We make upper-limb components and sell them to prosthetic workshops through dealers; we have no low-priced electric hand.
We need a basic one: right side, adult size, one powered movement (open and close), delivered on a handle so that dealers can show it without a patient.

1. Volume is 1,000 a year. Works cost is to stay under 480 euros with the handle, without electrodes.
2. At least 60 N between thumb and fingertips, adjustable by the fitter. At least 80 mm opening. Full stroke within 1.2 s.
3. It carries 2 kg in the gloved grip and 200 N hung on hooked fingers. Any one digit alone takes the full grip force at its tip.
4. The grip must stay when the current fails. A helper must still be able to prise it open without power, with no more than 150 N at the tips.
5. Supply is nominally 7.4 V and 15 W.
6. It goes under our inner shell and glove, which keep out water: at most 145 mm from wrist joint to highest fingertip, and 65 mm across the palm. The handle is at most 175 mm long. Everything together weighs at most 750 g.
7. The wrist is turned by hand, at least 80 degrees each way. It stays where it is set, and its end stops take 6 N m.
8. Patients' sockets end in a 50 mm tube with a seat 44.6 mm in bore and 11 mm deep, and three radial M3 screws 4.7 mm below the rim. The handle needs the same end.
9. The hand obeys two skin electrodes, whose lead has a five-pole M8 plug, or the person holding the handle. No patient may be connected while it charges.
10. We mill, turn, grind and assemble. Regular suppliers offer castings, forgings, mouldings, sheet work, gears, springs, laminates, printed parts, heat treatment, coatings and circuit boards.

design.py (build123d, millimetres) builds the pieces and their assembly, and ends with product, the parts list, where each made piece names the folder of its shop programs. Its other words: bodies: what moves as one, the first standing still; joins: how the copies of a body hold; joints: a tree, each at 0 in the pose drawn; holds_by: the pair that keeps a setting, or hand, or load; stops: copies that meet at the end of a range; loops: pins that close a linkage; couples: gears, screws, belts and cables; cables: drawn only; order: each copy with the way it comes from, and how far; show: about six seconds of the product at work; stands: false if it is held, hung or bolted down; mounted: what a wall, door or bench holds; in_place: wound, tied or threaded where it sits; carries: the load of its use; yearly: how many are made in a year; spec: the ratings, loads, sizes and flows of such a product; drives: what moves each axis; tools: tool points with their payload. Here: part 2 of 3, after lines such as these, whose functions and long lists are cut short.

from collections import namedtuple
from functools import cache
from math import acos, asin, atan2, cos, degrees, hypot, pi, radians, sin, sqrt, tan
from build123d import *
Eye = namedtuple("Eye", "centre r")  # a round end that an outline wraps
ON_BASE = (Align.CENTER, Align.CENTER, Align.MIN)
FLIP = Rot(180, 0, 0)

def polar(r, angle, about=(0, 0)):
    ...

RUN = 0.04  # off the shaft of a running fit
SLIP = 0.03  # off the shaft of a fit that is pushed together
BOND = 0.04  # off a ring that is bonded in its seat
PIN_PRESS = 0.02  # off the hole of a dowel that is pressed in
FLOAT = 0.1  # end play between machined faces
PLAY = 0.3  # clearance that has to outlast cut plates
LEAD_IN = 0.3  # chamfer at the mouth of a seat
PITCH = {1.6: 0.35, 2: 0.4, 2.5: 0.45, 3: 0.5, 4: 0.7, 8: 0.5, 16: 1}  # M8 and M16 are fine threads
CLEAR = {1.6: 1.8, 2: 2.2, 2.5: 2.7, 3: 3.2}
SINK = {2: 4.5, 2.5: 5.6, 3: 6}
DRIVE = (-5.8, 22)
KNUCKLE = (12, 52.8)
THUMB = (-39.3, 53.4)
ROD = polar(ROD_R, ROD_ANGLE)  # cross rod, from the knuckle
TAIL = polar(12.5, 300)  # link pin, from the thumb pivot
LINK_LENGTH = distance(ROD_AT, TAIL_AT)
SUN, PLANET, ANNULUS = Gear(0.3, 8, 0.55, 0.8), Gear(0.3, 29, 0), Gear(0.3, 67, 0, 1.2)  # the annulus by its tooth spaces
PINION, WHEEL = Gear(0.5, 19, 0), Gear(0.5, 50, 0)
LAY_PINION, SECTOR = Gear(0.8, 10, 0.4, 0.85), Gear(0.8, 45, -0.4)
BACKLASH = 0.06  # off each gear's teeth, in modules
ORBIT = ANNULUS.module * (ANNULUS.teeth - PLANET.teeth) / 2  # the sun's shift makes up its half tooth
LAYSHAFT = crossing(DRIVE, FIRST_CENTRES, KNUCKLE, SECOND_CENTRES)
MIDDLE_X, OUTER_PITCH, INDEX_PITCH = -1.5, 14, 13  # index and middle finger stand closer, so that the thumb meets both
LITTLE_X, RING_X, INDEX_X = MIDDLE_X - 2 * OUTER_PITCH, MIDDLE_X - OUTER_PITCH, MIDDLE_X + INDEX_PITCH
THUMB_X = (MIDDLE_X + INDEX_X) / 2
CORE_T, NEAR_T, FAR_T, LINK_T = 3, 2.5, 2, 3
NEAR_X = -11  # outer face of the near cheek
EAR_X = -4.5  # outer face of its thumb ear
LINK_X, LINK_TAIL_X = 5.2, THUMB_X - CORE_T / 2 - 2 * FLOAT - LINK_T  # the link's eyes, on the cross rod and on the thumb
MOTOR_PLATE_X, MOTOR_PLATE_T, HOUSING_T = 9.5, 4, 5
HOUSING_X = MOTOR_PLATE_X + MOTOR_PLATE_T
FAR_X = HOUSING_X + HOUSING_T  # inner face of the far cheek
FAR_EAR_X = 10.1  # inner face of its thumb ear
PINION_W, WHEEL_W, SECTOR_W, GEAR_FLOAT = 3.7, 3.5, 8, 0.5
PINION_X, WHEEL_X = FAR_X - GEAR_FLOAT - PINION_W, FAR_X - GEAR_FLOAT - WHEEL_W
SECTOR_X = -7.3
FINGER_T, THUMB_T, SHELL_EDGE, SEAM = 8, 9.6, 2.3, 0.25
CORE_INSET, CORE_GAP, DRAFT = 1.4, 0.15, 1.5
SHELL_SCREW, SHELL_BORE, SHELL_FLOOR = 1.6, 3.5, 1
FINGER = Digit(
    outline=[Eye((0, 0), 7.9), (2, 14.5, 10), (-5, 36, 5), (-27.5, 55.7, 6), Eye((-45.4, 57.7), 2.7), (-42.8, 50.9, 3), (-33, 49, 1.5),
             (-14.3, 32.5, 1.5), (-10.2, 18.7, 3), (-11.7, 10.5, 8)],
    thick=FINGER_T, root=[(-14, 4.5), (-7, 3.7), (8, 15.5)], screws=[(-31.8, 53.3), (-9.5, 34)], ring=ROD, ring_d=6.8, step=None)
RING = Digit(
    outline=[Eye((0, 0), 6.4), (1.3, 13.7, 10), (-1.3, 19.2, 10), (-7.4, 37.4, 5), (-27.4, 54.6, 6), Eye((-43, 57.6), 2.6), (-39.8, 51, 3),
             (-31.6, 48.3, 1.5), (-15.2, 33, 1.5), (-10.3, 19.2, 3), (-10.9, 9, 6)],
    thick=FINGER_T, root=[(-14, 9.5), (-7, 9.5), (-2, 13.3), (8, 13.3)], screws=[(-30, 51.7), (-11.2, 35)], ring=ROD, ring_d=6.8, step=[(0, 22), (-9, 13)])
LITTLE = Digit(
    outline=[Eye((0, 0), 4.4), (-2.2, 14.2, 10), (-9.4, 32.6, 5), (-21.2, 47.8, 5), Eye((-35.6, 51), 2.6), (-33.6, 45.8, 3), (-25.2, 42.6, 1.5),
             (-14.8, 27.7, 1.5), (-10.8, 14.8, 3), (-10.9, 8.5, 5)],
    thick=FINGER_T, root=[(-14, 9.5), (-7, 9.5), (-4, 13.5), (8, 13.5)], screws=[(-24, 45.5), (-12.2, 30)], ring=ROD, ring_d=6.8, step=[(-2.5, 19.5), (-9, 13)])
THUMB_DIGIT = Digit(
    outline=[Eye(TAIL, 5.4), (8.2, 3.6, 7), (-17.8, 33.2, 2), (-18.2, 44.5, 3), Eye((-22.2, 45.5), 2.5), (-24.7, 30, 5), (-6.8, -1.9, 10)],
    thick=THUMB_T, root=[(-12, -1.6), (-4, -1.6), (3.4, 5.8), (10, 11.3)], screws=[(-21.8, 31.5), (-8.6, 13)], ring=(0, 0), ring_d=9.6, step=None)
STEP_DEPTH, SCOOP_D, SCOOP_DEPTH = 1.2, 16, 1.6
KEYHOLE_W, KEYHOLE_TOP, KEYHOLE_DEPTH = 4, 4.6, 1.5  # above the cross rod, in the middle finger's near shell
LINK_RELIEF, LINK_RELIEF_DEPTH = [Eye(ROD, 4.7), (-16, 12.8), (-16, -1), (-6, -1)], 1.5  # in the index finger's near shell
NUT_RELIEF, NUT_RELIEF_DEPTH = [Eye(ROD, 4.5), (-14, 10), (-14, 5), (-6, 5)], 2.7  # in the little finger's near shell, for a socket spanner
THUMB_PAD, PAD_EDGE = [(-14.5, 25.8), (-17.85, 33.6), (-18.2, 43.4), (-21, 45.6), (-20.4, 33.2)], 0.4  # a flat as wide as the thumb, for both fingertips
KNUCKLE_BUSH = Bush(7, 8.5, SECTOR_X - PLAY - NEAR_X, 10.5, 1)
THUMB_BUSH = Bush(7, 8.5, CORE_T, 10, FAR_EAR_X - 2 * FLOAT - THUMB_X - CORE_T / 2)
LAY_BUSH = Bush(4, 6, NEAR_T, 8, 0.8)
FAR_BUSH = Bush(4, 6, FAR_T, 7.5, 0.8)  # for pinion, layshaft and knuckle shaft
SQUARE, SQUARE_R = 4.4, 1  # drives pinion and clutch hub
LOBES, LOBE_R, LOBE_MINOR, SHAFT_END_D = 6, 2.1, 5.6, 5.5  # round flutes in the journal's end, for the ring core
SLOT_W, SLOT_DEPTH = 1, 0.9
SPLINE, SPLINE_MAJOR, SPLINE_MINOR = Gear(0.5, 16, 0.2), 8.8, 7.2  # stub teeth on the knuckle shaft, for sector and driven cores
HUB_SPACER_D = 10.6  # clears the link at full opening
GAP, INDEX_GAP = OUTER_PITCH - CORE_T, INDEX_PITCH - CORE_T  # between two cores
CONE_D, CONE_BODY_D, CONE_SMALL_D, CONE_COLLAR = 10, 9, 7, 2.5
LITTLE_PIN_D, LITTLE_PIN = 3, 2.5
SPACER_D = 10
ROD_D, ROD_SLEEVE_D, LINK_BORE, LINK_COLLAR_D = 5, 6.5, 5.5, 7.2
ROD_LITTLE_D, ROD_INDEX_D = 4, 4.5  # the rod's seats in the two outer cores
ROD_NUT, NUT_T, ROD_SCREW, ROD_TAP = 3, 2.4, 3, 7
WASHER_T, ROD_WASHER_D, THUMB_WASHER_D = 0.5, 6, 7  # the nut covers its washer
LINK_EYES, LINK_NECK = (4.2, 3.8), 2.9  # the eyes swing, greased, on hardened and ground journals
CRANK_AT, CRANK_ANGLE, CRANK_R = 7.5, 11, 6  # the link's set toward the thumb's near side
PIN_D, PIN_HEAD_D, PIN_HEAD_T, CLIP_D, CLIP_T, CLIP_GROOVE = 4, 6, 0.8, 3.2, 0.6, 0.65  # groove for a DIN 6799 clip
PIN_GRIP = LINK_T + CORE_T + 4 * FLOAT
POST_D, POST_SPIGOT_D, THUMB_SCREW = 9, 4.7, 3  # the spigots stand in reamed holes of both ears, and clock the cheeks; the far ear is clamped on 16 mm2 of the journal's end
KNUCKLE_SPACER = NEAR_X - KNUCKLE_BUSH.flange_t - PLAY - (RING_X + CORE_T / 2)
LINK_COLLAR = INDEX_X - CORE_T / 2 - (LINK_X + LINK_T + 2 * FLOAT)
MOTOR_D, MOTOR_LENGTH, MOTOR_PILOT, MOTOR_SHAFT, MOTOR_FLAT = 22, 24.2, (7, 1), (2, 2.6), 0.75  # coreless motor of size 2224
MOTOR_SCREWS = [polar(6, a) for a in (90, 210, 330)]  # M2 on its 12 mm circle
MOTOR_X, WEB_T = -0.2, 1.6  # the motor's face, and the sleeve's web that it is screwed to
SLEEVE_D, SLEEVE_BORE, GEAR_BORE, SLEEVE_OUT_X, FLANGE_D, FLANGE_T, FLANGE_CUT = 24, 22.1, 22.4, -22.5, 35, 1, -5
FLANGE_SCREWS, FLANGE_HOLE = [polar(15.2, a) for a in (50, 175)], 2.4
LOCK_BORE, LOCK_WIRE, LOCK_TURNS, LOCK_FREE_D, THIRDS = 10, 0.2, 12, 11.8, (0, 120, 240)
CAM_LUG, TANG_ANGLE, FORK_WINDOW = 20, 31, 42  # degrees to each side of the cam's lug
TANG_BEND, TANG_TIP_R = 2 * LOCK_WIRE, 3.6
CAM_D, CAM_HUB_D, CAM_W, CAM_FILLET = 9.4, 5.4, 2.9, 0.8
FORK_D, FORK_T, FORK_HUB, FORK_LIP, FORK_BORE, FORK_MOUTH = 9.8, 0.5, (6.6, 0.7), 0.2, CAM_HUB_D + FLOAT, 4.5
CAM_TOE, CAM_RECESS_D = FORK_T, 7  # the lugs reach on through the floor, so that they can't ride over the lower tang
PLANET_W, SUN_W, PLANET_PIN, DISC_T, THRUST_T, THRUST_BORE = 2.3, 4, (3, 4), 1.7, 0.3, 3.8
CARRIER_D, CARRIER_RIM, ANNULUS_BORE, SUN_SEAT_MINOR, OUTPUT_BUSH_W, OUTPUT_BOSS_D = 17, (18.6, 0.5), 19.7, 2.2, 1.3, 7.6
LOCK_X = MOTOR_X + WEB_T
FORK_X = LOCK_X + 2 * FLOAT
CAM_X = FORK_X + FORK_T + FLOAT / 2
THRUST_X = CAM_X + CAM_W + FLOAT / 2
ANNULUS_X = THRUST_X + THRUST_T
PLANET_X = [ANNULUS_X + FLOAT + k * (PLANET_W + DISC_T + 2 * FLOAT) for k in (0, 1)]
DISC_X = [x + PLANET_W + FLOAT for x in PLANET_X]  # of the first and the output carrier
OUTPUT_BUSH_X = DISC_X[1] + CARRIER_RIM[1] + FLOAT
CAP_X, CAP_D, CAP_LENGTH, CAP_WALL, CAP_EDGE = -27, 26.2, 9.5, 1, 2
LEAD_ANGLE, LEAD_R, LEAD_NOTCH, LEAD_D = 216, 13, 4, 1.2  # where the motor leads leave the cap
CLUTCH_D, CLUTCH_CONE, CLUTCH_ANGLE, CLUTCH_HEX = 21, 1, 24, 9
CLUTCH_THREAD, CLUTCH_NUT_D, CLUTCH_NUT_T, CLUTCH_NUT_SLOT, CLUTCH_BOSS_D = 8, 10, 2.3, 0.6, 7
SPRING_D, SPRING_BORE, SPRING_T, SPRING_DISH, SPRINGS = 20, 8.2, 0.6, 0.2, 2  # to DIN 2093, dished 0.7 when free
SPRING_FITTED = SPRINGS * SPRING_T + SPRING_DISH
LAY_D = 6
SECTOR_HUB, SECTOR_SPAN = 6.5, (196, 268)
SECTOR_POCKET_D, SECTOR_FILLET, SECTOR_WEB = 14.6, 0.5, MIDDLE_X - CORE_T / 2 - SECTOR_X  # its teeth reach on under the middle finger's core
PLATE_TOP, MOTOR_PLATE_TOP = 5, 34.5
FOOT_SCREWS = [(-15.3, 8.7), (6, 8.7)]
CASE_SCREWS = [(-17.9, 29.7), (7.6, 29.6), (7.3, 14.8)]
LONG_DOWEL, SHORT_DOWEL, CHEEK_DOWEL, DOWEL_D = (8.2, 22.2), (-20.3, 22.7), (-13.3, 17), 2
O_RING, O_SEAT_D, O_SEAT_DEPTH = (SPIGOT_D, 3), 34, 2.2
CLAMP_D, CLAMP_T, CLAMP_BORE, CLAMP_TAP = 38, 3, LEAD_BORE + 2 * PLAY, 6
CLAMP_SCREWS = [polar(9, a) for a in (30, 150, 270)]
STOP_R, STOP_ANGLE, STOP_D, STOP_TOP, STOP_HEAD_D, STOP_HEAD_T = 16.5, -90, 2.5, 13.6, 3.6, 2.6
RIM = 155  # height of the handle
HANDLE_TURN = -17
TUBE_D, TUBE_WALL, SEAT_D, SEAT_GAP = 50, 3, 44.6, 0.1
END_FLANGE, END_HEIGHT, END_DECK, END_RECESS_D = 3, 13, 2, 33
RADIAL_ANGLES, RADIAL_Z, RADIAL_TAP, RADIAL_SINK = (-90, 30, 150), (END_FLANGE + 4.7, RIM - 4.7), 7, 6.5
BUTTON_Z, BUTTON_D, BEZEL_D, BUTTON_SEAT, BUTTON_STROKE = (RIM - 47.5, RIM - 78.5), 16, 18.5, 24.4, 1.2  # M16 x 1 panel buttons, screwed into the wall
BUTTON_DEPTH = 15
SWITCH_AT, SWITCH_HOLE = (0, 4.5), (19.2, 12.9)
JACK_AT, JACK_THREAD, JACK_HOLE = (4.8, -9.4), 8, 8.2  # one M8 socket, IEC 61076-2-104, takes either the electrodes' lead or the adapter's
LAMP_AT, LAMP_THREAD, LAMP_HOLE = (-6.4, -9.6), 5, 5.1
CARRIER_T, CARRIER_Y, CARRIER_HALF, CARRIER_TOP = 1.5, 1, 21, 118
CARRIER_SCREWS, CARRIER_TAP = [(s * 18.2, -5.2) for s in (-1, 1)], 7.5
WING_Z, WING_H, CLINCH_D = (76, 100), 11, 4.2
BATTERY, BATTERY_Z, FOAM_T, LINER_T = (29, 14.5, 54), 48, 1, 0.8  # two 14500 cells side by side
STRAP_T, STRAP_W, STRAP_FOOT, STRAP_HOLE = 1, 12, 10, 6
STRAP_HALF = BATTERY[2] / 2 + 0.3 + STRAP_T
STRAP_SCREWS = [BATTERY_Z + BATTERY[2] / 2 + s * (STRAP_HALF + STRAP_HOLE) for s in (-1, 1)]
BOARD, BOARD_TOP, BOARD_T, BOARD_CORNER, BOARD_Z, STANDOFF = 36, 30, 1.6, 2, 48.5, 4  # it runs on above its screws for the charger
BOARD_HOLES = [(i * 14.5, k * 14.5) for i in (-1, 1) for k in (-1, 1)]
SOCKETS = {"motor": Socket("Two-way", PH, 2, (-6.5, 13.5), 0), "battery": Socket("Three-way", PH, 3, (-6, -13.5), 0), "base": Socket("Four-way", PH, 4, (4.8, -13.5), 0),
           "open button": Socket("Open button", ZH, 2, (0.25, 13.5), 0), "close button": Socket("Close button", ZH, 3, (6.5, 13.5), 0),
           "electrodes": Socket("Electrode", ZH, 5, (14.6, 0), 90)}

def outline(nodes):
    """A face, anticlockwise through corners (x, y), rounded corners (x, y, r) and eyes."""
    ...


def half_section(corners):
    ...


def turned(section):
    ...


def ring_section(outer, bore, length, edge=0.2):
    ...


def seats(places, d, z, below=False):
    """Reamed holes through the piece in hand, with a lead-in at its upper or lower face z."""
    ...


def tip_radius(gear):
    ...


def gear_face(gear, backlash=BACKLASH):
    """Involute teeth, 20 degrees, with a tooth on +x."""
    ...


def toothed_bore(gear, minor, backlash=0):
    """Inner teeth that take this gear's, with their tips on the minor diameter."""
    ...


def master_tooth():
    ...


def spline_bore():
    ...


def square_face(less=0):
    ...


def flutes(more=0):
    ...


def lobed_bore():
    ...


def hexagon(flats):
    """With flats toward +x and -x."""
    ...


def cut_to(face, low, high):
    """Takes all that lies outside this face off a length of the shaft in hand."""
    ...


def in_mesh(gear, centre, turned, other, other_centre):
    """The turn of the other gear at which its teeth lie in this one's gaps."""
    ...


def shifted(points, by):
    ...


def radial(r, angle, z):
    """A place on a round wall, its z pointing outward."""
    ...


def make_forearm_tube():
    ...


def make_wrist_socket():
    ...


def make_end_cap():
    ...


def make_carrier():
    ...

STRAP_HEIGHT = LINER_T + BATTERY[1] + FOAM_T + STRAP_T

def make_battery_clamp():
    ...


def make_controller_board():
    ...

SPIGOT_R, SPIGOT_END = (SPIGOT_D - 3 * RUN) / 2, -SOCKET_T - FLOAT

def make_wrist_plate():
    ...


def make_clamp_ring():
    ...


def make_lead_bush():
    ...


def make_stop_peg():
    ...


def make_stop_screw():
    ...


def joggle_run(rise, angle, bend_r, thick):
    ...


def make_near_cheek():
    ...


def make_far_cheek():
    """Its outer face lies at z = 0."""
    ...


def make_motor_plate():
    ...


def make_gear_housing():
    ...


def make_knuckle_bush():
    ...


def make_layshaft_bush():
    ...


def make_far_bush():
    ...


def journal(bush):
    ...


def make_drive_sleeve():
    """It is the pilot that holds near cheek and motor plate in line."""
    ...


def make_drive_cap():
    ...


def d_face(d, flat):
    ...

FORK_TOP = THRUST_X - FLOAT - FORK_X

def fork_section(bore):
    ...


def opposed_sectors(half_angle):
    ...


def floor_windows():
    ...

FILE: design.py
def make_lock_fork():
    with BuildPart() as fork:
        revolve(half_section(fork_section(MOTOR_FLAT)))
        with BuildSketch(Plane.XY.offset(FORK_T)):
            Circle(FORK_BORE / 2)
            Rectangle(FORK_D, FORK_MOUTH)
            add(opposed_sectors(FORK_WINDOW))
        extrude(amount=CAM_W, mode=Mode.SUBTRACT)
        extrude(floor_windows(), FORK_TOP, both=True, mode=Mode.SUBTRACT)
        extrude(d_face(MOTOR_SHAFT[0], MOTOR_FLAT), FORK_TOP, both=True, mode=Mode.SUBTRACT)
    return fork.part


COIL_R = (LOCK_BORE - LOCK_WIRE) / 2
TANG_LEAD = degrees(asin(TANG_BEND / (COIL_R - TANG_BEND)))  # from a tang to where its bend joins the coil
TANG_ROOT_R = (COIL_R - TANG_BEND) * cos(radians(TANG_LEAD))
COIL_ANGLE = 360 * LOCK_TURNS - 2 * (TANG_ANGLE + TANG_LEAD)
COIL_RISE = LOCK_WIRE * COIL_ANGLE / 360


def make_lock_spring():
    with BuildPart() as spring:
        revolve(half_section(ring_section(LOCK_BORE, LOCK_BORE - 2 * LOCK_WIRE, COIL_RISE + LOCK_WIRE, LOCK_WIRE / 4)))
        for side, z in ((1, LOCK_WIRE / 2), (-1, COIL_RISE + LOCK_WIRE / 2)):
            with BuildLine(Plane.XY.offset(z)) as tang:
                leg = Line(polar(TANG_TIP_R, side * TANG_ANGLE), polar(TANG_ROOT_R, side * TANG_ANGLE))
                TangentArc(leg @ 1, polar(COIL_R, side * (TANG_ANGLE + TANG_LEAD)), tangent=leg % 1)
            with BuildSketch(Plane(radial(TANG_TIP_R, side * TANG_ANGLE, z))):
                Circle(0.48 * LOCK_WIRE)
            sweep(path=tang.wire())
    return spring.part


def sun_seat():
    return toothed_bore(SUN._replace(addendum=0.9), SUN_SEAT_MINOR, -BACKLASH)


def cam_face():
    """Either lug may stand between the tangs; the other balances it."""
    with BuildSketch(mode=Mode.PRIVATE) as face:
        Circle(CAM_HUB_D / 2)
        add(opposed_sectors(CAM_LUG))
        Circle(CAM_D / 2, mode=Mode.INTERSECT)
        fillet(face.vertices().sort_by_distance((0, 0))[:4], CAM_FILLET)
    return face.face()


def make_lock_cam():
    with BuildPart() as cam:
        with BuildSketch():
            add(cam_face())
            add(sun_seat(), mode=Mode.SUBTRACT)
        extrude(amount=CAM_W)
        with BuildSketch():
            add(cam_face())
            Circle(CAM_RECESS_D / 2, mode=Mode.SUBTRACT)
        extrude(amount=-CAM_TOE)
    return cam.part


LOCK_RING_SECTION = ring_section(GEAR_BORE - BOND, LOCK_BORE, THRUST_X - LOCK_X, LEAD_IN)
ANNULUS_SECTION = ring_section(GEAR_BORE - BOND, ANNULUS_BORE, OUTPUT_BUSH_X - ANNULUS_X)
OUTPUT_BUSH_SECTION = ring_section(GEAR_BORE - BOND, CARRIER_D, OUTPUT_BUSH_W, 0.1)


def make_lock_ring():
    return turned(LOCK_RING_SECTION)


def thrust_disc_face():
    with BuildSketch(mode=Mode.PRIVATE) as face:
        Circle(GEAR_BORE / 2 - PLAY / 2)
        Circle(THRUST_BORE / 2, mode=Mode.SUBTRACT)
    return face.face()


def make_thrust_disc():
    with BuildPart() as disc:
        extrude(thrust_disc_face(), THRUST_T)
    return disc.part


def annulus_bore():
    return toothed_bore(ANNULUS, ANNULUS_BORE, -BACKLASH)


def make_annulus():
    with BuildPart() as annulus:
        revolve(half_section(ANNULUS_SECTION))
        extrude(annulus_bore(), OUTPUT_BUSH_X - ANNULUS_X, mode=Mode.SUBTRACT)
    return annulus.part


def make_sun_gear():
    with BuildPart() as sun:
        extrude(gear_face(SUN), SUN_W)
    return sun.part


PLANET_BORE = PLANET_PIN[0] + RUN  # on a stock dowel
PLANET_PLACES = [polar(ORBIT, a) for a in THIRDS]


def make_planet():
    with BuildPart() as planet:
        with BuildSketch():
            add(gear_face(PLANET))
            Circle(PLANET_BORE / 2, mode=Mode.SUBTRACT)
        extrude(amount=PLANET_W)
    return planet.part


def make_first_carrier():
    with BuildPart() as carrier:
        with BuildSketch():
            Circle(CARRIER_D / 2)
            add(sun_seat(), mode=Mode.SUBTRACT)
        extrude(amount=DISC_T)
        seats(PLANET_PLACES, PLANET_PIN[0] - PIN_PRESS, 0, below=True)
    return carrier.part


SQUARE_END, JOURNAL_END = FAR_X - GEAR_FLOAT, FAR_X + FAR_T + FAR_BUSH.flange_t
OUTPUT_SECTION = [(0, DISC_X[1]), (CARRIER_RIM[0] / 2, DISC_X[1]), (CARRIER_RIM[0] / 2, DISC_X[1] + CARRIER_RIM[1]), ((CARRIER_D - RUN) / 2, DISC_X[1] + CARRIER_RIM[1]),
                  ((CARRIER_D - RUN) / 2, DISC_X[1] + DISC_T, 0.1), (OUTPUT_BOSS_D / 2, DISC_X[1] + DISC_T), (OUTPUT_BOSS_D / 2, PINION_X), (LAY_D / 2, PINION_X),
                  (LAY_D / 2, SQUARE_END, 0.8), (journal(FAR_BUSH), SQUARE_END), (journal(FAR_BUSH), JOURNAL_END, 0.3), (0, JOURNAL_END)]


def make_output_carrier():
    """It runs on its rim and in the far cheek, with the pinion between these two bearings."""
    with BuildPart() as carrier:
        revolve(half_section(OUTPUT_SECTION))
        cut_to(square_face(SLIP), PINION_X, SQUARE_END)
        seats(PLANET_PLACES, PLANET_PIN[0] - PIN_PRESS, DISC_X[1], below=True)
    return carrier.part


def make_output_bush():
    return turned(OUTPUT_BUSH_SECTION)


def make_drive_pinion():
    with BuildPart() as pinion:
        with BuildSketch():
            add(gear_face(PINION))
            add(square_face(), mode=Mode.SUBTRACT)
        extrude(amount=PINION_W)
    return pinion.part


# ================================================================ slip clutch, layshaft and sector; heights from the wheel's near face
LAY_TURN = in_mesh(SECTOR, KNUCKLE, 0, LAY_PINION, LAYSHAFT)
PINION_TURN = in_mesh(WHEEL, LAYSHAFT, LAY_TURN, PINION, DRIVE)
CLUTCH_R, NEAR_MOUTH = CLUTCH_D / 2, SPRING_FITTED - FLOAT
WAIST = (NEAR_MOUTH + WHEEL_W) / 2  # between the wheel's two cones
PLATE_FACE, HEX_TO, FLANGE_BACK = WAIST - PLAY / 2, WAIST + PLAY / 2, WHEEL_W + FLOAT
HUB_END, HEX_FROM, THREAD_END = -CLUTCH_NUT_T - FLOAT, SPRING_FITTED + FLOAT, SPRING_T
CONE_LAND = 0.2  # at the rim of the hub's cone


def on_cone(z):
    return CLUTCH_R - (WHEEL_W - WAIST - abs(z - WAIST)) * tan(radians(CLUTCH_ANGLE)), z


WHEEL_SECTION = [(CLUTCH_R, 0), (tip_radius(WHEEL), 0), (tip_radius(WHEEL), WHEEL_W), (CLUTCH_R, WHEEL_W), on_cone(WHEEL_W - CLUTCH_CONE), on_cone(NEAR_MOUTH + CLUTCH_CONE),
                 (CLUTCH_R, NEAR_MOUTH)]
HUB_CONE, PLATE_CONE = [on_cone(HEX_TO), on_cone(FLANGE_BACK - CONE_LAND)], [on_cone(SPRING_FITTED), on_cone(PLATE_FACE)]
CLUTCH_NUT_SECTION = ring_section(CLUTCH_NUT_D, CLUTCH_THREAD, CLUTCH_NUT_T, 0.1)


def make_gear_wheel():
    with BuildPart() as wheel:
        revolve(half_section(WHEEL_SECTION))
        extrude(gear_face(WHEEL), WHEEL_W, mode=Mode.INTERSECT)
    return wheel.part


def clutch_hub_section(bore):
    return [(bore / 2, HUB_END, 0.6), (CLUTCH_THREAD / 2, HUB_END, 0.3), (CLUTCH_THREAD / 2, HEX_FROM), (CLUTCH_HEX / sqrt(3), HEX_FROM), (CLUTCH_HEX / sqrt(3), HEX_TO),
            *HUB_CONE, (HUB_CONE[1][0], FLANGE_BACK), (CLUTCH_BOSS_D / 2, FLANGE_BACK), (CLUTCH_BOSS_D / 2, WHEEL_W + GEAR_FLOAT - PLAY), (bore / 2, WHEEL_W + GEAR_FLOAT - PLAY)]


def make_clutch_hub():
    with BuildPart() as hub:
        revolve(half_section(clutch_hub_section(SQUARE - 0.1)))
        cut_to(hexagon(CLUTCH_HEX - SLIP), HEX_FROM, HEX_TO)
        extrude(square_face(), 2 * WHEEL_W, both=True, mode=Mode.SUBTRACT)
    return hub.part


def clutch_plate_section(bore):
    return [(bore / 2, SPRING_FITTED), *PLATE_CONE, (bore / 2, PLATE_FACE)]


def make_clutch_plate():
    with BuildPart() as plate:
        revolve(half_section(clutch_plate_section(CLUTCH_HEX - 0.1)))
        extrude(hexagon(CLUTCH_HEX), WHEEL_W, mode=Mode.SUBTRACT)
    return plate.part


def make_clutch_nut():
    """A ring nut, slotted for a pin spanner."""
    with BuildPart() as nut:
        revolve(half_section(CLUTCH_NUT_SECTION))
        Box(2 * CLUTCH_NUT_D, SLOT_W, 2 * CLUTCH_NUT_SLOT, mode=Mode.SUBTRACT)
    return nut.part


LAY_PINION_X = NEAR_X + NEAR_T + LAY_BUSH.flange_t + PLAY
LAY_PINION_W, LAY_SQUARE_X = SECTOR_W + 2 * (SECTOR_X - LAY_PINION_X), WHEEL_X + HUB_END
LAYSHAFT_SECTION = [(0, NEAR_X + FLOAT), (journal(LAY_BUSH), NEAR_X + FLOAT, 0.3), (journal(LAY_BUSH), LAY_PINION_X),
                    (tip_radius(LAY_PINION), LAY_PINION_X, 0.3), (tip_radius(LAY_PINION), LAY_PINION_X + LAY_PINION_W, 0.3), (LAY_D / 2, LAY_PINION_X + LAY_PINION_W),
                    (LAY_D / 2, SQUARE_END, 0.8), (journal(FAR_BUSH), SQUARE_END), (journal(FAR_BUSH), JOURNAL_END, 0.3), (0, JOURNAL_END)]


def make_layshaft():
    with BuildPart() as shaft:
        revolve(half_section(LAYSHAFT_SECTION))
        cut_to(gear_face(LAY_PINION), LAY_PINION_X, LAY_PINION_X + LAY_PINION_W)
        cut_to(square_face(SLIP), LAY_SQUARE_X, SQUARE_END)
    return shaft.part


def sector_blank(rim):
    """The sector's outline, out to that radius."""
    first, last = SECTOR_SPAN
    with BuildSketch(mode=Mode.PRIVATE) as blank:
        far = rim / cos(radians(last - first) / 2) + 1
        add(outline([polar(far, first), polar(far, last), polar(SECTOR_HUB + 5, last) + (3,), Eye((0, 0), SECTOR_HUB), polar(SECTOR_HUB + 0.8, first) + (3,)]))
        Circle(rim, mode=Mode.INTERSECT)
    return blank.face()


def sector_pocket():
    """Round the knuckle, and open away from the teeth."""
    return outline([Eye((0, 0), SECTOR_POCKET_D / 2), Eye((SECTOR_HUB, 0), SECTOR_POCKET_D / 2)])


def make_finger_sector():
    with BuildPart() as pocket:
        extrude(Pos(0, 0, SECTOR_WEB) * sector_pocket(), SECTOR_W)
        fillet(pocket.edges().group_by(Axis.Z)[0], SECTOR_FILLET)
    with BuildPart() as sector:
        with BuildSketch():
            add(gear_face(SECTOR))
            add(sector_blank(tip_radius(SECTOR) + 1), mode=Mode.INTERSECT)
            add(spline_bore(), mode=Mode.SUBTRACT)
        extrude(amount=SECTOR_W)
        add(pocket.part, mode=Mode.SUBTRACT)
    return sector.part


# ================================================================ digits
def core_face(digit, grown=0):
    with BuildSketch(mode=Mode.PRIVATE) as face:
        add(outline(digit.outline))
        offset(amount=grown - CORE_INSET)
    return face.face()


def digit_core(digit, rod_d=0, bore=None):
    with BuildPart() as core:
        with BuildSketch(Plane.XY.offset(-CORE_T / 2)):
            add(core_face(digit))
            if bore:
                add(bore, mode=Mode.SUBTRACT)
        extrude(amount=CORE_T)
        with Locations(digit.screws):
            Hole(SHELL_SCREW / 2)
        if rod_d:
            with Locations(ROD):
                Hole(rod_d / 2)
    return core.part


def make_finger_core():
    return digit_core(FINGER, ROD_D, spline_bore())


def make_index_core():
    return digit_core(FINGER, ROD_INDEX_D, spline_bore())


def make_ring_core():
    return digit_core(RING, ROD_D, lobed_bore())


def make_little_core():
    with BuildPart() as core:
        add(digit_core(LITTLE, ROD_LITTLE_D))
        Hole(LITTLE_PIN_D / 2)
    return core.part


def make_thumb_core():
    with BuildPart() as core:
        add(digit_core(THUMB_DIGIT))
        seats([(0, 0)], THUMB_BUSH.seat, CORE_T / 2)
        seats([TAIL], PIN_D, -CORE_T / 2, below=True)
    return core.part


def thumb_pad():
    with BuildPart(mode=Mode.PRIVATE) as pad:
        extrude(Pos(0, 0, SEAM) * outline(THUMB_PAD), THUMB_T / 2 - SEAM)
        fillet(pad.edges().group_by(Axis.Z)[-1].sort_by_distance((0, 40, 0))[:3], PAD_EDGE)
    return pad.part


@cache
def shell_skin(digit_index, near):
    """The solid outside of a half shell, on the +z side of its seam."""
    digit = DIGITS[digit_index]
    half, low = digit.thick / 2, -30
    with BuildPart() as skin:
        extrude(outline(digit.outline), half)
        fillet(skin.edges().group_by(Axis.Z)[-1], SHELL_EDGE)
        chamfer(skin.edges().group_by(Axis.Z)[0], SEAM)
        below = [(digit.root[0][0] - 10, digit.root[0][1]), (digit.root[0][0] - 10, low), (-low, low), (-low, digit.root[-1][1]), *digit.root[::-1]]
        extrude(outline(below), half + 1, taper=-DRAFT, mode=Mode.SUBTRACT)
        with Locations(digit.ring):
            Cone(digit.ring_d / 2, digit.ring_d / 2 + half * tan(radians(DRAFT)), half, align=ON_BASE, mode=Mode.SUBTRACT)
        if near and digit.step:
            (x0, y0), (x1, y1) = digit.step
            extrude(Pos(0, 0, half - STEP_DEPTH) * outline([(x0 + 5, y0 + 5), (x1, y1), (x1 + 2, 0), (x0 + 15, 0)]), 2, taper=-20, mode=Mode.SUBTRACT)
        if digit is THUMB_DIGIT:
            add(thumb_pad())
        if near and digit is THUMB_DIGIT:
            with Locations((0, 0, half - SCOOP_DEPTH)):
                Cone(digit.ring_d / 2 - 0.3, SCOOP_D / 2, SCOOP_DEPTH + 0.1, align=ON_BASE, mode=Mode.SUBTRACT)
        with Locations((*digit.screws[not near], half)):
            CounterBoreHole(CLEAR[SHELL_SCREW] / 2, SHELL_BORE / 2, half - CORE_T / 2 - SHELL_FLOOR, half)
    return skin.part


DIGITS = (FINGER, RING, LITTLE, THUMB_DIGIT)


def digit_shell(digit, near, recess=None, depth=0, collar_d=0):
    """Half of a digit's cover: its pocket takes the core, to which it is bonded and screwed."""
    with BuildPart() as shell:
        add(shell_skin(DIGITS.index(digit), near))
        extrude(core_face(digit, CORE_GAP), CORE_T / 2, dir=(0, 0, 1), mode=Mode.SUBTRACT)
        if recess:
            extrude(Pos(0, 0, digit.thick / 2 - depth) * outline(recess), depth + 0.5, mode=Mode.SUBTRACT)
        if collar_d:
            with Locations(digit.ring):
                Hole((collar_d + PLAY) / 2)
        if near:
            mirror(about=Plane.XY, mode=Mode.REPLACE)
    return shell.part


def make_finger_shell_near():
    half = KEYHOLE_W / 2
    return digit_shell(FINGER, True, [(ROD[0] + x, ROD[1] + y, 0.8) for x, y in ((-half, 0), (half, 0), (half, KEYHOLE_TOP), (-half, KEYHOLE_TOP))], KEYHOLE_DEPTH)


def make_index_shell_near():
    return digit_shell(FINGER, True, LINK_RELIEF, LINK_RELIEF_DEPTH, LINK_COLLAR_D)


def make_finger_shell_far():
    return digit_shell(FINGER, False)


def make_ring_shell_near():
    return digit_shell(RING, True)


def make_ring_shell_far():
    return digit_shell(RING, False)


def make_little_shell_near():
    return digit_shell(LITTLE, True, NUT_RELIEF, NUT_RELIEF_DEPTH)


def make_little_shell_far():
    return digit_shell(LITTLE, False)


def make_thumb_shell_near():
    return digit_shell(THUMB_DIGIT, True)


def make_thumb_shell_far():
    return digit_shell(THUMB_DIGIT, False, collar_d=THUMB_BUSH.flange_d)


# ================================================================ knuckle, cross rod, link
RING_SEAT_X, FLUTE_END_X, LITTLE_SEAT_X = RING_X + CORE_T / 2, RING_X - CORE_T / 2 - 3 * PLAY, LITTLE_X + CORE_T / 2 + PLAY
SHAFT_END_X, SPLINE_END_X, SHOULDER_X = LITTLE_X + CORE_T / 2 - LITTLE_PIN, INDEX_X + CORE_T / 2 + LEAD_IN, FAR_X - FAR_BUSH.flange_t - GEAR_FLOAT
LITTLE_PIN_R, SHAFT_END_R = (LITTLE_PIN_D - SLIP) / 2, (SHAFT_END_D - SLIP) / 2
KNUCKLE_SHAFT_SECTION = [(0, SHAFT_END_X), (LITTLE_PIN_R, SHAFT_END_X, 0.3), (LITTLE_PIN_R, LITTLE_SEAT_X), (SHAFT_END_R, LITTLE_SEAT_X, 0.3), (SHAFT_END_R, FLUTE_END_X),
                         (journal(KNUCKLE_BUSH), FLUTE_END_X, LEAD_IN), (journal(KNUCKLE_BUSH), SECTOR_X), (SPLINE_MAJOR / 2, SECTOR_X, LEAD_IN),
                         (SPLINE_MAJOR / 2, SPLINE_END_X, LEAD_IN), (LAY_D / 2, SPLINE_END_X), (LAY_D / 2, SHOULDER_X, 0.2), (journal(FAR_BUSH), SHOULDER_X),
                         (journal(FAR_BUSH), FAR_X + FAR_T, 0.3), (0, FAR_X + FAR_T)]

def make_knuckle_shaft():
    """Its spline carries sector, middle and index finger, its flutes the ring finger, its end the little finger."""
    with BuildPart() as shaft:
        revolve(half_section(KNUCKLE_SHAFT_SECTION))
        cut_to(gear_face(SPLINE), SECTOR_X, SPLINE_END_X)
        extrude(Pos(0, 0, SECTOR_X) * master_tooth(), SPLINE_END_X - SECTOR_X, mode=Mode.SUBTRACT)
        extrude(Pos(0, 0, FLUTE_END_X) * flutes(SLIP / 2), RING_SEAT_X - FLUTE_END_X, mode=Mode.SUBTRACT)
    return shaft.part


CONE_RELIEF = (KNUCKLE_BUSH.bore + 2 * FLOAT, 4 * PLAY)  # clears the end of the shaft's flutes
CONE_SECTION = [(CONE_RELIEF[0] / 2, 0), (CONE_D / 2, 0, 0.3), (CONE_D / 2, CONE_COLLAR), (CONE_BODY_D / 2, CONE_COLLAR + 0.5), (CONE_BODY_D / 2, 5), (CONE_SMALL_D / 2, GAP),
                (SHAFT_END_D / 2, GAP), (SHAFT_END_D / 2, CONE_RELIEF[1]), (CONE_RELIEF[0] / 2, CONE_RELIEF[1])]


def make_knuckle_cone():
    return turned(CONE_SECTION)


KNUCKLE_SPACER_SECTION = ring_section(SPACER_D, KNUCKLE_BUSH.bore + 0.1, KNUCKLE_SPACER)
HUB_SPACER_SECTION = ring_section(HUB_SPACER_D, SPLINE_MAJOR + FLOAT, INDEX_GAP)
ROD_SLEEVE_SECTION = ring_section(ROD_SLEEVE_D, ROD_D, GAP, 0.1)
LINK_COLLAR_SECTION = ring_section(LINK_COLLAR_D, LINK_BORE, LINK_COLLAR, 0.15)
POST_ENDS, POST_SPIGOT_R = (EAR_X + PLAY, FAR_EAR_X + FAR_T - PLAY), (POST_SPIGOT_D - SLIP) / 2
THUMB_POST_SECTION = [(THUMB_SCREW / 2, POST_ENDS[0]), (POST_SPIGOT_R, POST_ENDS[0], 0.3), (POST_SPIGOT_R, EAR_X + NEAR_T), (POST_D / 2, EAR_X + NEAR_T, 0.3),
                      (POST_D / 2, THUMB_X - CORE_T / 2 - FLOAT, 0.3), (journal(THUMB_BUSH), THUMB_X - CORE_T / 2 - FLOAT), (journal(THUMB_BUSH), FAR_EAR_X),
                      (POST_SPIGOT_R, FAR_EAR_X), (POST_SPIGOT_R, POST_ENDS[1], 0.3), (THUMB_SCREW / 2, POST_ENDS[1])]
# The nut draws middle, ring and little finger with their sleeves against the rod's collar; the screw holds the index finger to its shoulder.
ROD_NUT_X, ROD_STEP_X = LITTLE_X - CORE_T / 2 - WASHER_T - NUT_T, LITTLE_X
ROD_ENDS, ROD_THREAD_END, ROD_SHANK_X = (ROD_NUT_X - 0.4, INDEX_X + CORE_T / 2 - 2 * FLOAT), ROD_STEP_X - 2 * PITCH[ROD_NUT], LITTLE_SEAT_X + PLAY  # the thread runs on 1 past the nut's face
ROD_LITTLE_R, ROD_SHANK_R, ROD_INDEX_R = ((d - SLIP) / 2 for d in (ROD_LITTLE_D, ROD_D, ROD_INDEX_D))
ROD_JOURNAL_R, PIN_R = (LINK_BORE - RUN) / 2, (PIN_D - RUN) / 2
CROSS_ROD_SECTION = [(0, ROD_ENDS[0]), (ROD_NUT / 2, ROD_ENDS[0], 0.35), (ROD_NUT / 2, ROD_STEP_X), (ROD_LITTLE_R, ROD_STEP_X, 0.2), (ROD_LITTLE_R, ROD_SHANK_X),
                     (ROD_SHANK_R, ROD_SHANK_X, 0.3), (ROD_SHANK_R, MIDDLE_X + CORE_T / 2), (ROD_SLEEVE_D / 2, MIDDLE_X + CORE_T / 2, 0.1), (ROD_SLEEVE_D / 2, LINK_X - FLOAT, 0.1),
                     (ROD_JOURNAL_R, LINK_X - FLOAT), (ROD_JOURNAL_R, INDEX_X - CORE_T / 2), (ROD_INDEX_R, INDEX_X - CORE_T / 2), (ROD_INDEX_R, ROD_ENDS[1], 0.3), (0, ROD_ENDS[1])]
LINK_PIN_SECTION = [(0, -PIN_HEAD_T), (PIN_HEAD_D / 2, -PIN_HEAD_T, 0.2), (PIN_HEAD_D / 2, 0), (PIN_R, 0), (PIN_R, PIN_GRIP), (CLIP_D / 2, PIN_GRIP), (CLIP_D / 2, PIN_GRIP + CLIP_GROOVE),
                    (PIN_R, PIN_GRIP + CLIP_GROOVE), (PIN_R, PIN_GRIP + 1.6, 0.3), (0, PIN_GRIP + 1.6)]


def make_knuckle_spacer():
    return turned(KNUCKLE_SPACER_SECTION)


def make_hub_spacer():
    return turned(HUB_SPACER_SECTION)


def make_cross_rod():
    with BuildPart() as rod:
        revolve(half_section(CROSS_ROD_SECTION))
        with Locations((0, 0, ROD_ENDS[1])):
            Hole(ROD_SCREW / 2, ROD_TAP)
    return rod.part


def make_rod_sleeve():
    return turned(ROD_SLEEVE_SECTION)


def make_link_collar():
    return turned(LINK_COLLAR_SECTION)


def make_link_pin():
    return turned(LINK_PIN_SECTION)


def make_thumb_post():
    return turned(THUMB_POST_SECTION)


CRANK = (LINK_X - LINK_TAIL_X, CRANK_ANGLE, CRANK_R, LINK_T)


def link_face(length=LINK_LENGTH):
    neck = length - 8
    return outline([Eye((0, 0), LINK_EYES[0]), (neck, -LINK_NECK, 10), Eye((length, 0), LINK_EYES[1]), (neck, LINK_NECK, 10)])


def link_side():
    """The link seen on edge, from the eye on the cross rod down to the eye on the thumb."""
    rise, inner, outer, half = CRANK[0], CRANK_R, CRANK_R + LINK_T, tan(radians(CRANK_ANGLE) / 2)
    start, end = CRANK_AT, CRANK_AT + joggle_run(*CRANK)
    return outline([(-5, 0), (start + inner * half, 0, inner), (end - outer * half, -rise, outer), (LINK_LENGTH + 5, -rise), (LINK_LENGTH + 5, LINK_T - rise),
                    (end - inner * half, LINK_T - rise, inner), (start + outer * half, LINK_T, outer), (-5, LINK_T)])


def make_thumb_link():
    with BuildPart() as link:
        extrude(Plane.XZ * link_side(), 2 * LINK_EYES[0], both=True)
        extrude(link_face(), 2 * CRANK[0], both=True, mode=Mode.INTERSECT)
        seats([(0, 0)], LINK_BORE, 0, below=True)
        seats([(LINK_LENGTH, 0)], PIN_D, -CRANK[0], below=True)
    return link.part


# ================================================================ bought parts
HEADS = {"pan": {1.6: (3.2, 1.3), 2: (4, 1.6), 2.5: (5, 2.1), 3: (5.6, 2.4)}, "button": {2: (3.5, 1.3), 3: (5.7, 1.65)}, "sunk": {2: (4.5, 1.25), 2.5: (5.6, 1.55), 3: (5.5, 1.5)}}


def make_screw(head, d, length):
    """Pan (ISO 7045), button (ISO 7380) or countersunk (ISO 7046, ISO 10642) screw, its shank toward -z."""
    across, high = HEADS[head][d]
    shank = [(0, -length), (d / 2, -length, 0.12 * d)]
    if head == "sunk":
        crown = [(d / 2, -high), (across / 2, across / 2 - d / 2 - high)] + [(across / 2, 0)] * (d == 3) + [(0, 0)]
    else:
        crown = [(d / 2, 0), (across / 2, 0), (across / 2, high), (0, high)]
    top = 0 if head == "sunk" else high
    with BuildPart() as screw:
        revolve(half_section(shank + crown))
        if head != "sunk":
            fillet(screw.edges().group_by(Axis.Z)[-1], high * (0.85 if head == "button" else 0.6))
        with BuildSketch(Plane.XY.offset(top)):
            if head == "button" or head == "sunk" and d < 3:
                RegularPolygon(d / 3, 6, major_radius=False)
            else:
                Rectangle(0.55 * across, 0.13 * across)
                Rectangle(0.13 * across, 0.55 * across)
        extrude(amount=-0.6 * high, mode=Mode.SUBTRACT)
    return screw.part


def make_nut(d, flats, thick):
    with BuildPart() as nut:
        revolve(half_section([(d / 2, 0), (flats * 0.58, 0, 0.4), (flats * 0.58, thick, 0.4), (d / 2, thick)]))
        with BuildSketch():
            RegularPolygon(flats / 2, 6, major_radius=False)
        extrude(amount=thick, mode=Mode.INTERSECT)
    return nut.part


def make_washer(bore, outer, thick):
    return turned([(bore / 2, 0), (outer / 2, 0), (outer / 2, thick), (bore / 2, thick)])


def make_dowel(d, length):
    return turned([(0, 0), (d / 2, 0, d / 10), (d / 2, length, d / 10), (0, length)])


def make_clip():
    with BuildPart() as clip:
        with BuildSketch():
            Circle(3.5)
            Circle(CLIP_D / 2, mode=Mode.SUBTRACT)
            Rectangle(4, 0.85 * CLIP_D, align=(Align.MIN, Align.CENTER), mode=Mode.SUBTRACT)
        extrude(amount=CLIP_T)
    return clip.part


def make_o_ring():
    with BuildPart() as ring:
        Torus((O_RING[0] + O_RING[1]) / 2, O_RING[1] / 2)
    return ring.part


def make_clinch_nut():
    return turned([(1.25, -0.9), (CLINCH_D / 2, -0.9), (CLINCH_D / 2, 0), (3.15, 0), (3.15, 1.5), (1.25, 1.5)])


def make_disc_spring():
    return turned([(SPRING_BORE / 2, 0), (SPRING_D / 2, SPRING_DISH), (SPRING_D / 2, SPRING_DISH + SPRING_T), (SPRING_BORE / 2, SPRING_T)])


MOTOR_TABS, MOTOR_TAB, MOTOR_TAP = [polar(6, LEAD_ANGLE + s * 8) for s in (-1, 1)], 1.2, 3.7


def make_motor_stator():
    r, pilot, shaft = MOTOR_D / 2, (MOTOR_PILOT[0] - SLIP) / 2, MOTOR_SHAFT[0] / 2 + 0.02
    with BuildPart() as stator:
        revolve(half_section([(0, -MOTOR_LENGTH), (r, -MOTOR_LENGTH, 0.8), (r, 0, 0.5), (pilot, 0), (pilot, MOTOR_PILOT[1], 0.2), (shaft, MOTOR_PILOT[1]), (shaft, -4.2), (9.8, -4.2),
                              (9.8, 3 - MOTOR_LENGTH), (shaft, 3 - MOTOR_LENGTH), (shaft, 1 - MOTOR_LENGTH), (0, 1 - MOTOR_LENGTH)]))
        with Locations(MOTOR_SCREWS):
            Hole(1, MOTOR_TAP)
        with Locations([Pos(*p, -MOTOR_LENGTH - MOTOR_TAB) * Rot(0, 0, LEAD_ANGLE) for p in MOTOR_TABS]):
            Box(1.6, 0.4, MOTOR_TAB, align=ON_BASE)
    return stator.part


def make_motor_rotor():
    r, end = (MOTOR_SHAFT[0] - 0.01) / 2, MOTOR_SHAFT[1]
    with BuildPart() as rotor:
        revolve(half_section([(0, 1.1 - MOTOR_LENGTH), (r, 1.1 - MOTOR_LENGTH), (r, 3.3 - MOTOR_LENGTH), (9.5, 3.3 - MOTOR_LENGTH), (9.5, -4.4), (r, -4.4), (r, end, 0.1), (0, end)]))
        with Locations((MOTOR_FLAT - 0.01, 0, MOTOR_PILOT[1] + FLOAT)):
            Box(2, 2, end, align=(Align.MIN, Align.CENTER, Align.MIN), mode=Mode.SUBTRACT)
    return rotor.part


BUTTON_PINS = 3


def make_button_body():
    with BuildPart() as body:
        revolve(half_section([(0, -11.5), (6.5, -11.5), (6.5, -9.5), (BUTTON_D / 2, -9.5), (BUTTON_D / 2, 0), (BEZEL_D / 2, 0), (BEZEL_D / 2, 0.4), (6.6, 1.9), (6, 1.9),
                              (6, -4 - BUTTON_STROKE), (0, -4 - BUTTON_STROKE)]))
        with Locations([(0, s * BUTTON_PINS, -BUTTON_DEPTH) for s in (-1, 1)]):
            Box(2.8, 0.5, BUTTON_DEPTH - 11.5, align=ON_BASE)
    return body.part


def make_button_plunger():
    return turned([(0, -4), (5.95, -4), (5.95, 1.8, 0.6), (0, 1.8)])


def make_rocker_switch():
    with BuildPart() as switch:
        Box(21, 15, 2, align=ON_BASE)
        with Locations((0, 0, -11)):
            Box(19, 12.7, 11, align=ON_BASE)
        with Locations([(s * 3.5, 0, -17.1) for s in (-1, 1)]):
            Box(0.8, 4.8, 6.1, align=ON_BASE)
        extrude(Plane.XZ * outline([(-8.3, 2), (8.3, 2), (8.3, 5.1), (-8.3, 3.1)]), 5, both=True)
    return switch.part


LAMP_PINS, JACK_PINS, PANEL_DEPTH = [(0, -1), (0, 1)], [polar(1.8, a) for a in (60, -12, -84, 132, 204)], 10


def panel_part(section, pins):
    with BuildPart() as part:
        revolve(half_section(section))
        with Locations([(*p, -PANEL_DEPTH) for p in pins]):
            Cylinder(0.35, PANEL_DEPTH + section[0][1], align=ON_BASE)
    return part.part


def make_charge_lamp():
    return panel_part([(0, -7), (LAMP_THREAD / 2, -7), (LAMP_THREAD / 2, 0), (3.5, 0), (3.5, 2, 0.5), (1.5, 2), (1.5, 4, 0.8), (0, 4)], LAMP_PINS)


def make_electrode_jack():
    r = JACK_THREAD / 2
    return panel_part([(0, -7), (r, -7), (r, 0), (5, 0), (5, 9, 0.4), (r, 9), (r, 2), (2.7, 2), (2.7, 8.5), (0, 8.5)], [(x, -y) for x, y in JACK_PINS])


def make_battery():
    with BuildPart() as battery:
        Box(*BATTERY, align=(Align.CENTER, Align.MIN, Align.MIN))
        fillet(battery.edges().filter_by(Axis.Z), BATTERY[1] / 2 - 0.5)
    return battery.part


def make_battery_liner():
    with BuildPart() as liner:
        Box(BATTERY[0] - 3, LINER_T, BATTERY[2], align=(Align.CENTER, Align.MIN, Align.MIN))
    return liner.part


def make_foam_pad():
    with BuildPart() as pad:
        Box(45, STRAP_W, 1.5 * FOAM_T, align=(Align.CENTER, Align.CENTER, Align.MAX))
    return pad.part


def make_socket(series, ways):
    length = series.pitch * ways + series.ends
    with BuildPart() as socket:
        Box(length, series.wide, series.socket_h, align=ON_BASE)
        with Locations((0, 0, 1.5)):
            Box(length - 1, series.wide - 1.1, series.socket_h, align=ON_BASE, mode=Mode.SUBTRACT)
            Box(series.pitch * (ways - 1) - 0.6, series.wide, series.socket_h, align=(Align.CENTER, Align.MIN, Align.MIN), mode=Mode.SUBTRACT)
    return socket.part


def make_plug(series, ways):
    with BuildPart() as plug:
        with Locations((0, 0, 1.5)):
            Box(series.pitch * ways + series.ends - 1, series.wide - 1.1 + SLIP, series.plug_h - 1.5, align=ON_BASE)
            Box(series.pitch * (ways - 1) - 0.8, series.wide / 2, series.plug_h - 1.5, align=(Align.CENTER, Align.MIN, Align.MIN))
    return plug.part


# ================================================================ assembly
HAND = Pos(0, 0, RIM)
HANDLE = Rot(0, 0, HANDLE_TURN)
ON_BOARD = HANDLE * Plane.XZ.offset(STANDOFF - CARRIER_Y).location * Pos(0, BOARD_Z)
ON_CARRIER = HANDLE * Plane((0, CARRIER_Y + CARRIER_T, BATTERY_Z + BATTERY[2] / 2), x_dir=(0, 0, 1), z_dir=(0, 1, 0)).location


def at(x, point=(0, 0), turn=0):
    """A place in the hand, at x and the palm's (y, z), its z pointing toward the index side."""
    return HAND * Plane.YZ.offset(x).location * Pos(*point) * Rot(0, 0, turn)


def on_socket(name):
    return ON_BOARD * Pos(*SOCKETS[name].at, BOARD_T) * Rot(0, 0, SOCKETS[name].turn)


def in_drive(x):
    return at(x, DRIVE, PINION_TURN)


DIGIT_PLACES = [(LITTLE, at(LITTLE_X, KNUCKLE)), (RING, at(RING_X, KNUCKLE)), (FINGER, at(MIDDLE_X, KNUCKLE)), (FINGER, at(INDEX_X, KNUCKLE)), (THUMB_DIGIT, at(THUMB_X, THUMB))]
SHELL_SCREWS = [place * Pos(*screw) * turn * Pos(0, 0, CORE_T / 2 + SHELL_FLOOR) for digit, place in DIGIT_PLACES for screw, turn in zip(digit.screws, (FLIP, Pos()))]
BUTTONS = [HANDLE * radial(BUTTON_SEAT, -90, z) for z in BUTTON_Z]
EAR_FACES = [at(EAR_X, THUMB) * FLIP, at(FAR_EAR_X + FAR_T, THUMB)]
PLANETS = [in_drive(x) * Pos(*p) * Rot(0, 0, in_mesh(SUN, (0, 0), 0, PLANET, p)) for x in PLANET_X for p in PLANET_PLACES]

if __name__ == "__main__":
    far_bush, rod_sleeve, finger_shell_far = make_far_bush(), make_rod_sleeve(), make_finger_shell_far()
    sun_gear, planet, planet_pin, disc_spring = make_sun_gear(), make_planet(), make_dowel(*PLANET_PIN), make_disc_spring()
    clinch_nut, standoff, thumb_washer = make_clinch_nut(), make_washer(2.5, CLINCH_D, STANDOFF + CARRIER_T), make_washer(CLEAR[THUMB_SCREW], THUMB_WASHER_D, WASHER_T)
    button_body, button_plunger = make_button_body(), make_button_plunger()
    radial_screw, cheek_screw, plate_screw = make_screw("sunk", 3, 8), make_screw("sunk", 3, 6), make_screw("button", 3, 8)
    motor_screw, flange_screw, case_screw = make_screw("sunk", 2, 4), make_screw("button", 2, 3), make_screw("sunk", 2.5, 10)
    shell_screw, short_screw, long_screw, thumb_screw = make_screw("pan", 1.6, 3), make_screw("pan", 2.5, 5), make_screw("pan", 2.5, 8), make_screw("pan", THUMB_SCREW, 6)
    sockets, plugs = ({name: make(socket.series, socket.ways) for name, socket in SOCKETS.items()} for make in (make_socket, make_plug))
    assembly = Compound(children=[
        HANDLE * make_forearm_tube(),  # Forearm tube-1
        HAND * HANDLE * make_wrist_socket(),  # Wrist socket-1
        HANDLE * make_end_cap(),  # End cap-1
        *[HANDLE * radial((TUBE_D + SINK[3] - RADIAL_SINK) / 2, a, z) * radial_screw for z in RADIAL_Z for a in RADIAL_ANGLES],  # Tube screw
        *[place * button_body for place in BUTTONS],  # Button body
        *[place * button_plunger for place in BUTTONS],  # Button plunger
        HANDLE * Pos(*SWITCH_AT, END_HEIGHT - END_DECK) * FLIP * make_rocker_switch(),  # Power switch-1
        HANDLE * Pos(*JACK_AT, END_HEIGHT - END_DECK) * FLIP * make_electrode_jack(),  # Electrode jack-1
        HANDLE * Pos(*JACK_AT, END_HEIGHT) * make_nut(JACK_THREAD, 10, 2),  # Socket nut-1
        HANDLE * Pos(*LAMP_AT, END_HEIGHT - END_DECK) * FLIP * make_charge_lamp(),  # Charge lamp-1
        HANDLE * Pos(*LAMP_AT, END_HEIGHT) * make_nut(LAMP_THREAD, 8, 2.5),  # Lamp nut-1
        HANDLE * make_carrier(),  # Carrier-1
        *[HANDLE * Pos(*p, END_HEIGHT + CARRIER_T) * long_screw for p in CARRIER_SCREWS],  # Carrier screw
        *[ON_BOARD * Pos(*p, -STANDOFF - CARRIER_T) * standoff for p in BOARD_HOLES],  # Standoff
        *[HANDLE * Plane.XZ.offset(-CARRIER_Y).location * Pos(0, z) * clinch_nut for z in STRAP_SCREWS],  # Clinch nut
        HANDLE * Pos(0, CARRIER_Y + CARRIER_T, BATTERY_Z) * make_battery_liner(),  # Battery liner-1
        HANDLE * Pos(0, CARRIER_Y + CARRIER_T + LINER_T, BATTERY_Z) * make_battery(),  # Battery-1
        ON_CARRIER * make_battery_clamp(),  # Battery clamp-1
        ON_CARRIER * Pos(0, 0, STRAP_HEIGHT - STRAP_T) * make_foam_pad(),  # Foam pad-1
        *[ON_CARRIER * Pos(s * (STRAP_HALF + STRAP_HOLE), 0, STRAP_T) * short_screw for s in (-1, 1)],  # Battery screw
        ON_BOARD * make_controller_board(),  # Controller board-1
        *[ON_BOARD * Pos(*p, BOARD_T) * short_screw for p in BOARD_HOLES],  # Board screw
        on_socket("motor") * sockets["motor"],  # Two-way socket-1
        on_socket("battery") * sockets["battery"],  # Three-way socket-1
        on_socket("base") * sockets["base"],  # Four-way socket-1
        on_socket("open button") * sockets["open button"],  # Open button socket-1
        on_socket("close button") * sockets["close button"],  # Close button socket-1
        on_socket("electrodes") * sockets["electrodes"],  # Electrode socket-1
        on_socket("motor") * plugs["motor"],  # Two-way plug-1
        on_socket("battery") * plugs["battery"],  # Three-way plug-1
        on_socket("base") * plugs["base"],  # Four-way plug-1
        on_socket("open button") * plugs["open button"],  # Open button plug-1
        on_socket("close button") * plugs["close button"],  # Close button plug-1
        on_socket("electrodes") * plugs["electrodes"],  # Electrode plug-1
        HAND * make_wrist_plate(),  # Wrist plate-1
        HAND * Pos(0, 0, SPIGOT_END + (O_SEAT_DEPTH + FLOAT) / 2) * make_o_ring(),  # Friction ring-1
        HAND * Pos(0, 0, SPIGOT_END - CLAMP_T) * make_clamp_ring(),  # Clamp ring-1
        HAND * Pos(0, 0, SPIGOT_END) * make_lead_bush(),  # Lead bush-1
        *[HAND * Pos(*p, SPIGOT_END - CLAMP_T) * FLIP * long_screw for p in CLAMP_SCREWS],  # Clamp screw
        HAND * Pos(*polar(STOP_R, STOP_ANGLE)) * make_stop_screw(),  # Stop screw-1
        HAND * Pos(*polar(STOP_R, STOP_ANGLE)) * make_stop_peg(),  # Stop peg-1
        HAND * Pos(*polar(STOP_R, STOP_ANGLE), PLATE_TOP) * Rot(0, 0, 30) * make_nut(STOP_D, 5, 2),  # Lock nut-1
        at(NEAR_X) * make_near_cheek(),  # Near cheek-1
        *[at(NEAR_X, p) * FLIP * cheek_screw for p in FOOT_SCREWS],  # Cheek screw
        at(MOTOR_PLATE_X) * make_motor_plate(),  # Motor plate-1
        *[at(HOUSING_X, p) * plate_screw for p in FOOT_SCREWS],  # Plate screw
        at(HOUSING_X) * make_gear_housing(),  # Gear housing-1
        at(MOTOR_PLATE_X, SHORT_DOWEL) * make_dowel(DOWEL_D, 8),  # Short dowel-1
        at(FAR_X + FAR_T - 10, LONG_DOWEL) * make_dowel(DOWEL_D, 10),  # Long dowel-1
        at(FAR_X + FAR_T - 6, CHEEK_DOWEL) * make_dowel(DOWEL_D, 6),  # Cheek dowel-1
        at(FAR_X + FAR_T) * make_far_cheek(),  # Far cheek-1
        *[at(FAR_X + FAR_T, p) * case_screw for p in CASE_SCREWS],  # Case screw
        at(NEAR_X, KNUCKLE) * make_knuckle_bush(),  # Knuckle bush-1
        at(NEAR_X + NEAR_T, LAYSHAFT) * FLIP * make_layshaft_bush(),  # Layshaft bush-1
        *[place * far_bush for place in (at(FAR_X + FAR_T, DRIVE) * FLIP, at(FAR_X + FAR_T, LAYSHAFT) * FLIP, at(FAR_X, KNUCKLE))],  # Far bush
        at(0, DRIVE) * make_drive_sleeve(),  # Drive sleeve-1
        *[at(NEAR_X - FLANGE_T, p) * FLIP * flange_screw for p in shifted(FLANGE_SCREWS, DRIVE)],  # Flange screw
        at(CAP_X, DRIVE, LEAD_ANGLE) * make_drive_cap(),  # Drive cap-1
        at(MOTOR_X, DRIVE) * make_motor_stator(),  # Motor stator-1
        in_drive(MOTOR_X) * make_motor_rotor(),  # Motor rotor-1
        *[at(LOCK_X, p) * motor_screw for p in shifted(MOTOR_SCREWS, DRIVE)],  # Motor screw
        in_drive(LOCK_X) * make_lock_ring(),  # Lock ring-1
        in_drive(FORK_X) * make_lock_fork(),  # Lock fork-1
        in_drive(CAM_X) * make_lock_cam(),  # Lock cam-1
        in_drive(CAM_X) * make_lock_spring(),  # Lock spring-1
        in_drive(THRUST_X) * make_thrust_disc(),  # Thrust disc-1
        in_drive(ANNULUS_X) * make_annulus(),  # Annulus-1
        *[in_drive(x + PLANET_W - SUN_W) * sun_gear for x in PLANET_X],  # Sun gear
        *[place * planet for place in PLANETS],  # Planet
        *[in_drive(x + DISC_T - PLANET_PIN[1]) * Pos(*p) * planet_pin for x in DISC_X for p in PLANET_PLACES],  # Planet pin
        in_drive(DISC_X[0]) * make_first_carrier(),  # First carrier-1
        in_drive(0) * make_output_carrier(),  # Output carrier-1
        in_drive(OUTPUT_BUSH_X) * make_output_bush(),  # Output bush-1
        in_drive(PINION_X) * make_drive_pinion(),  # Drive pinion-1
        at(WHEEL_X, LAYSHAFT, LAY_TURN) * make_gear_wheel(),  # Gear wheel-1
        at(WHEEL_X, LAYSHAFT, LAY_TURN) * make_clutch_hub(),  # Clutch hub-1
        at(WHEEL_X, LAYSHAFT, LAY_TURN) * make_clutch_plate(),  # Clutch plate-1
        *[at(WHEEL_X + k * SPRING_T, LAYSHAFT) * disc_spring for k in range(SPRINGS)],  # Clutch spring
        at(WHEEL_X - CLUTCH_NUT_T, LAYSHAFT) * make_clutch_nut(),  # Clutch nut-1
        at(0, LAYSHAFT, LAY_TURN) * make_layshaft(),  # Layshaft-1
        at(SECTOR_X, KNUCKLE) * make_finger_sector(),  # Finger sector-1
        at(0, KNUCKLE) * make_knuckle_shaft(),  # Knuckle shaft-1
        at(MIDDLE_X + CORE_T / 2, KNUCKLE) * make_hub_spacer(),  # Hub spacer-1
        at(RING_X - CORE_T / 2, KNUCKLE) * FLIP * make_knuckle_cone(),  # Knuckle cone-1
        at(RING_SEAT_X, KNUCKLE) * make_knuckle_spacer(),  # Knuckle spacer-1
        at(LITTLE_X, KNUCKLE) * make_little_core(),  # Little core-1
        at(LITTLE_X, KNUCKLE) * make_little_shell_near(),  # Little shell near-1
        at(LITTLE_X, KNUCKLE) * make_little_shell_far(),  # Little shell far-1
        at(RING_X, KNUCKLE) * make_ring_core(),  # Ring core-1
        at(RING_X, KNUCKLE) * make_ring_shell_near(),  # Ring shell near-1
        at(RING_X, KNUCKLE) * make_ring_shell_far(),  # Ring shell far-1
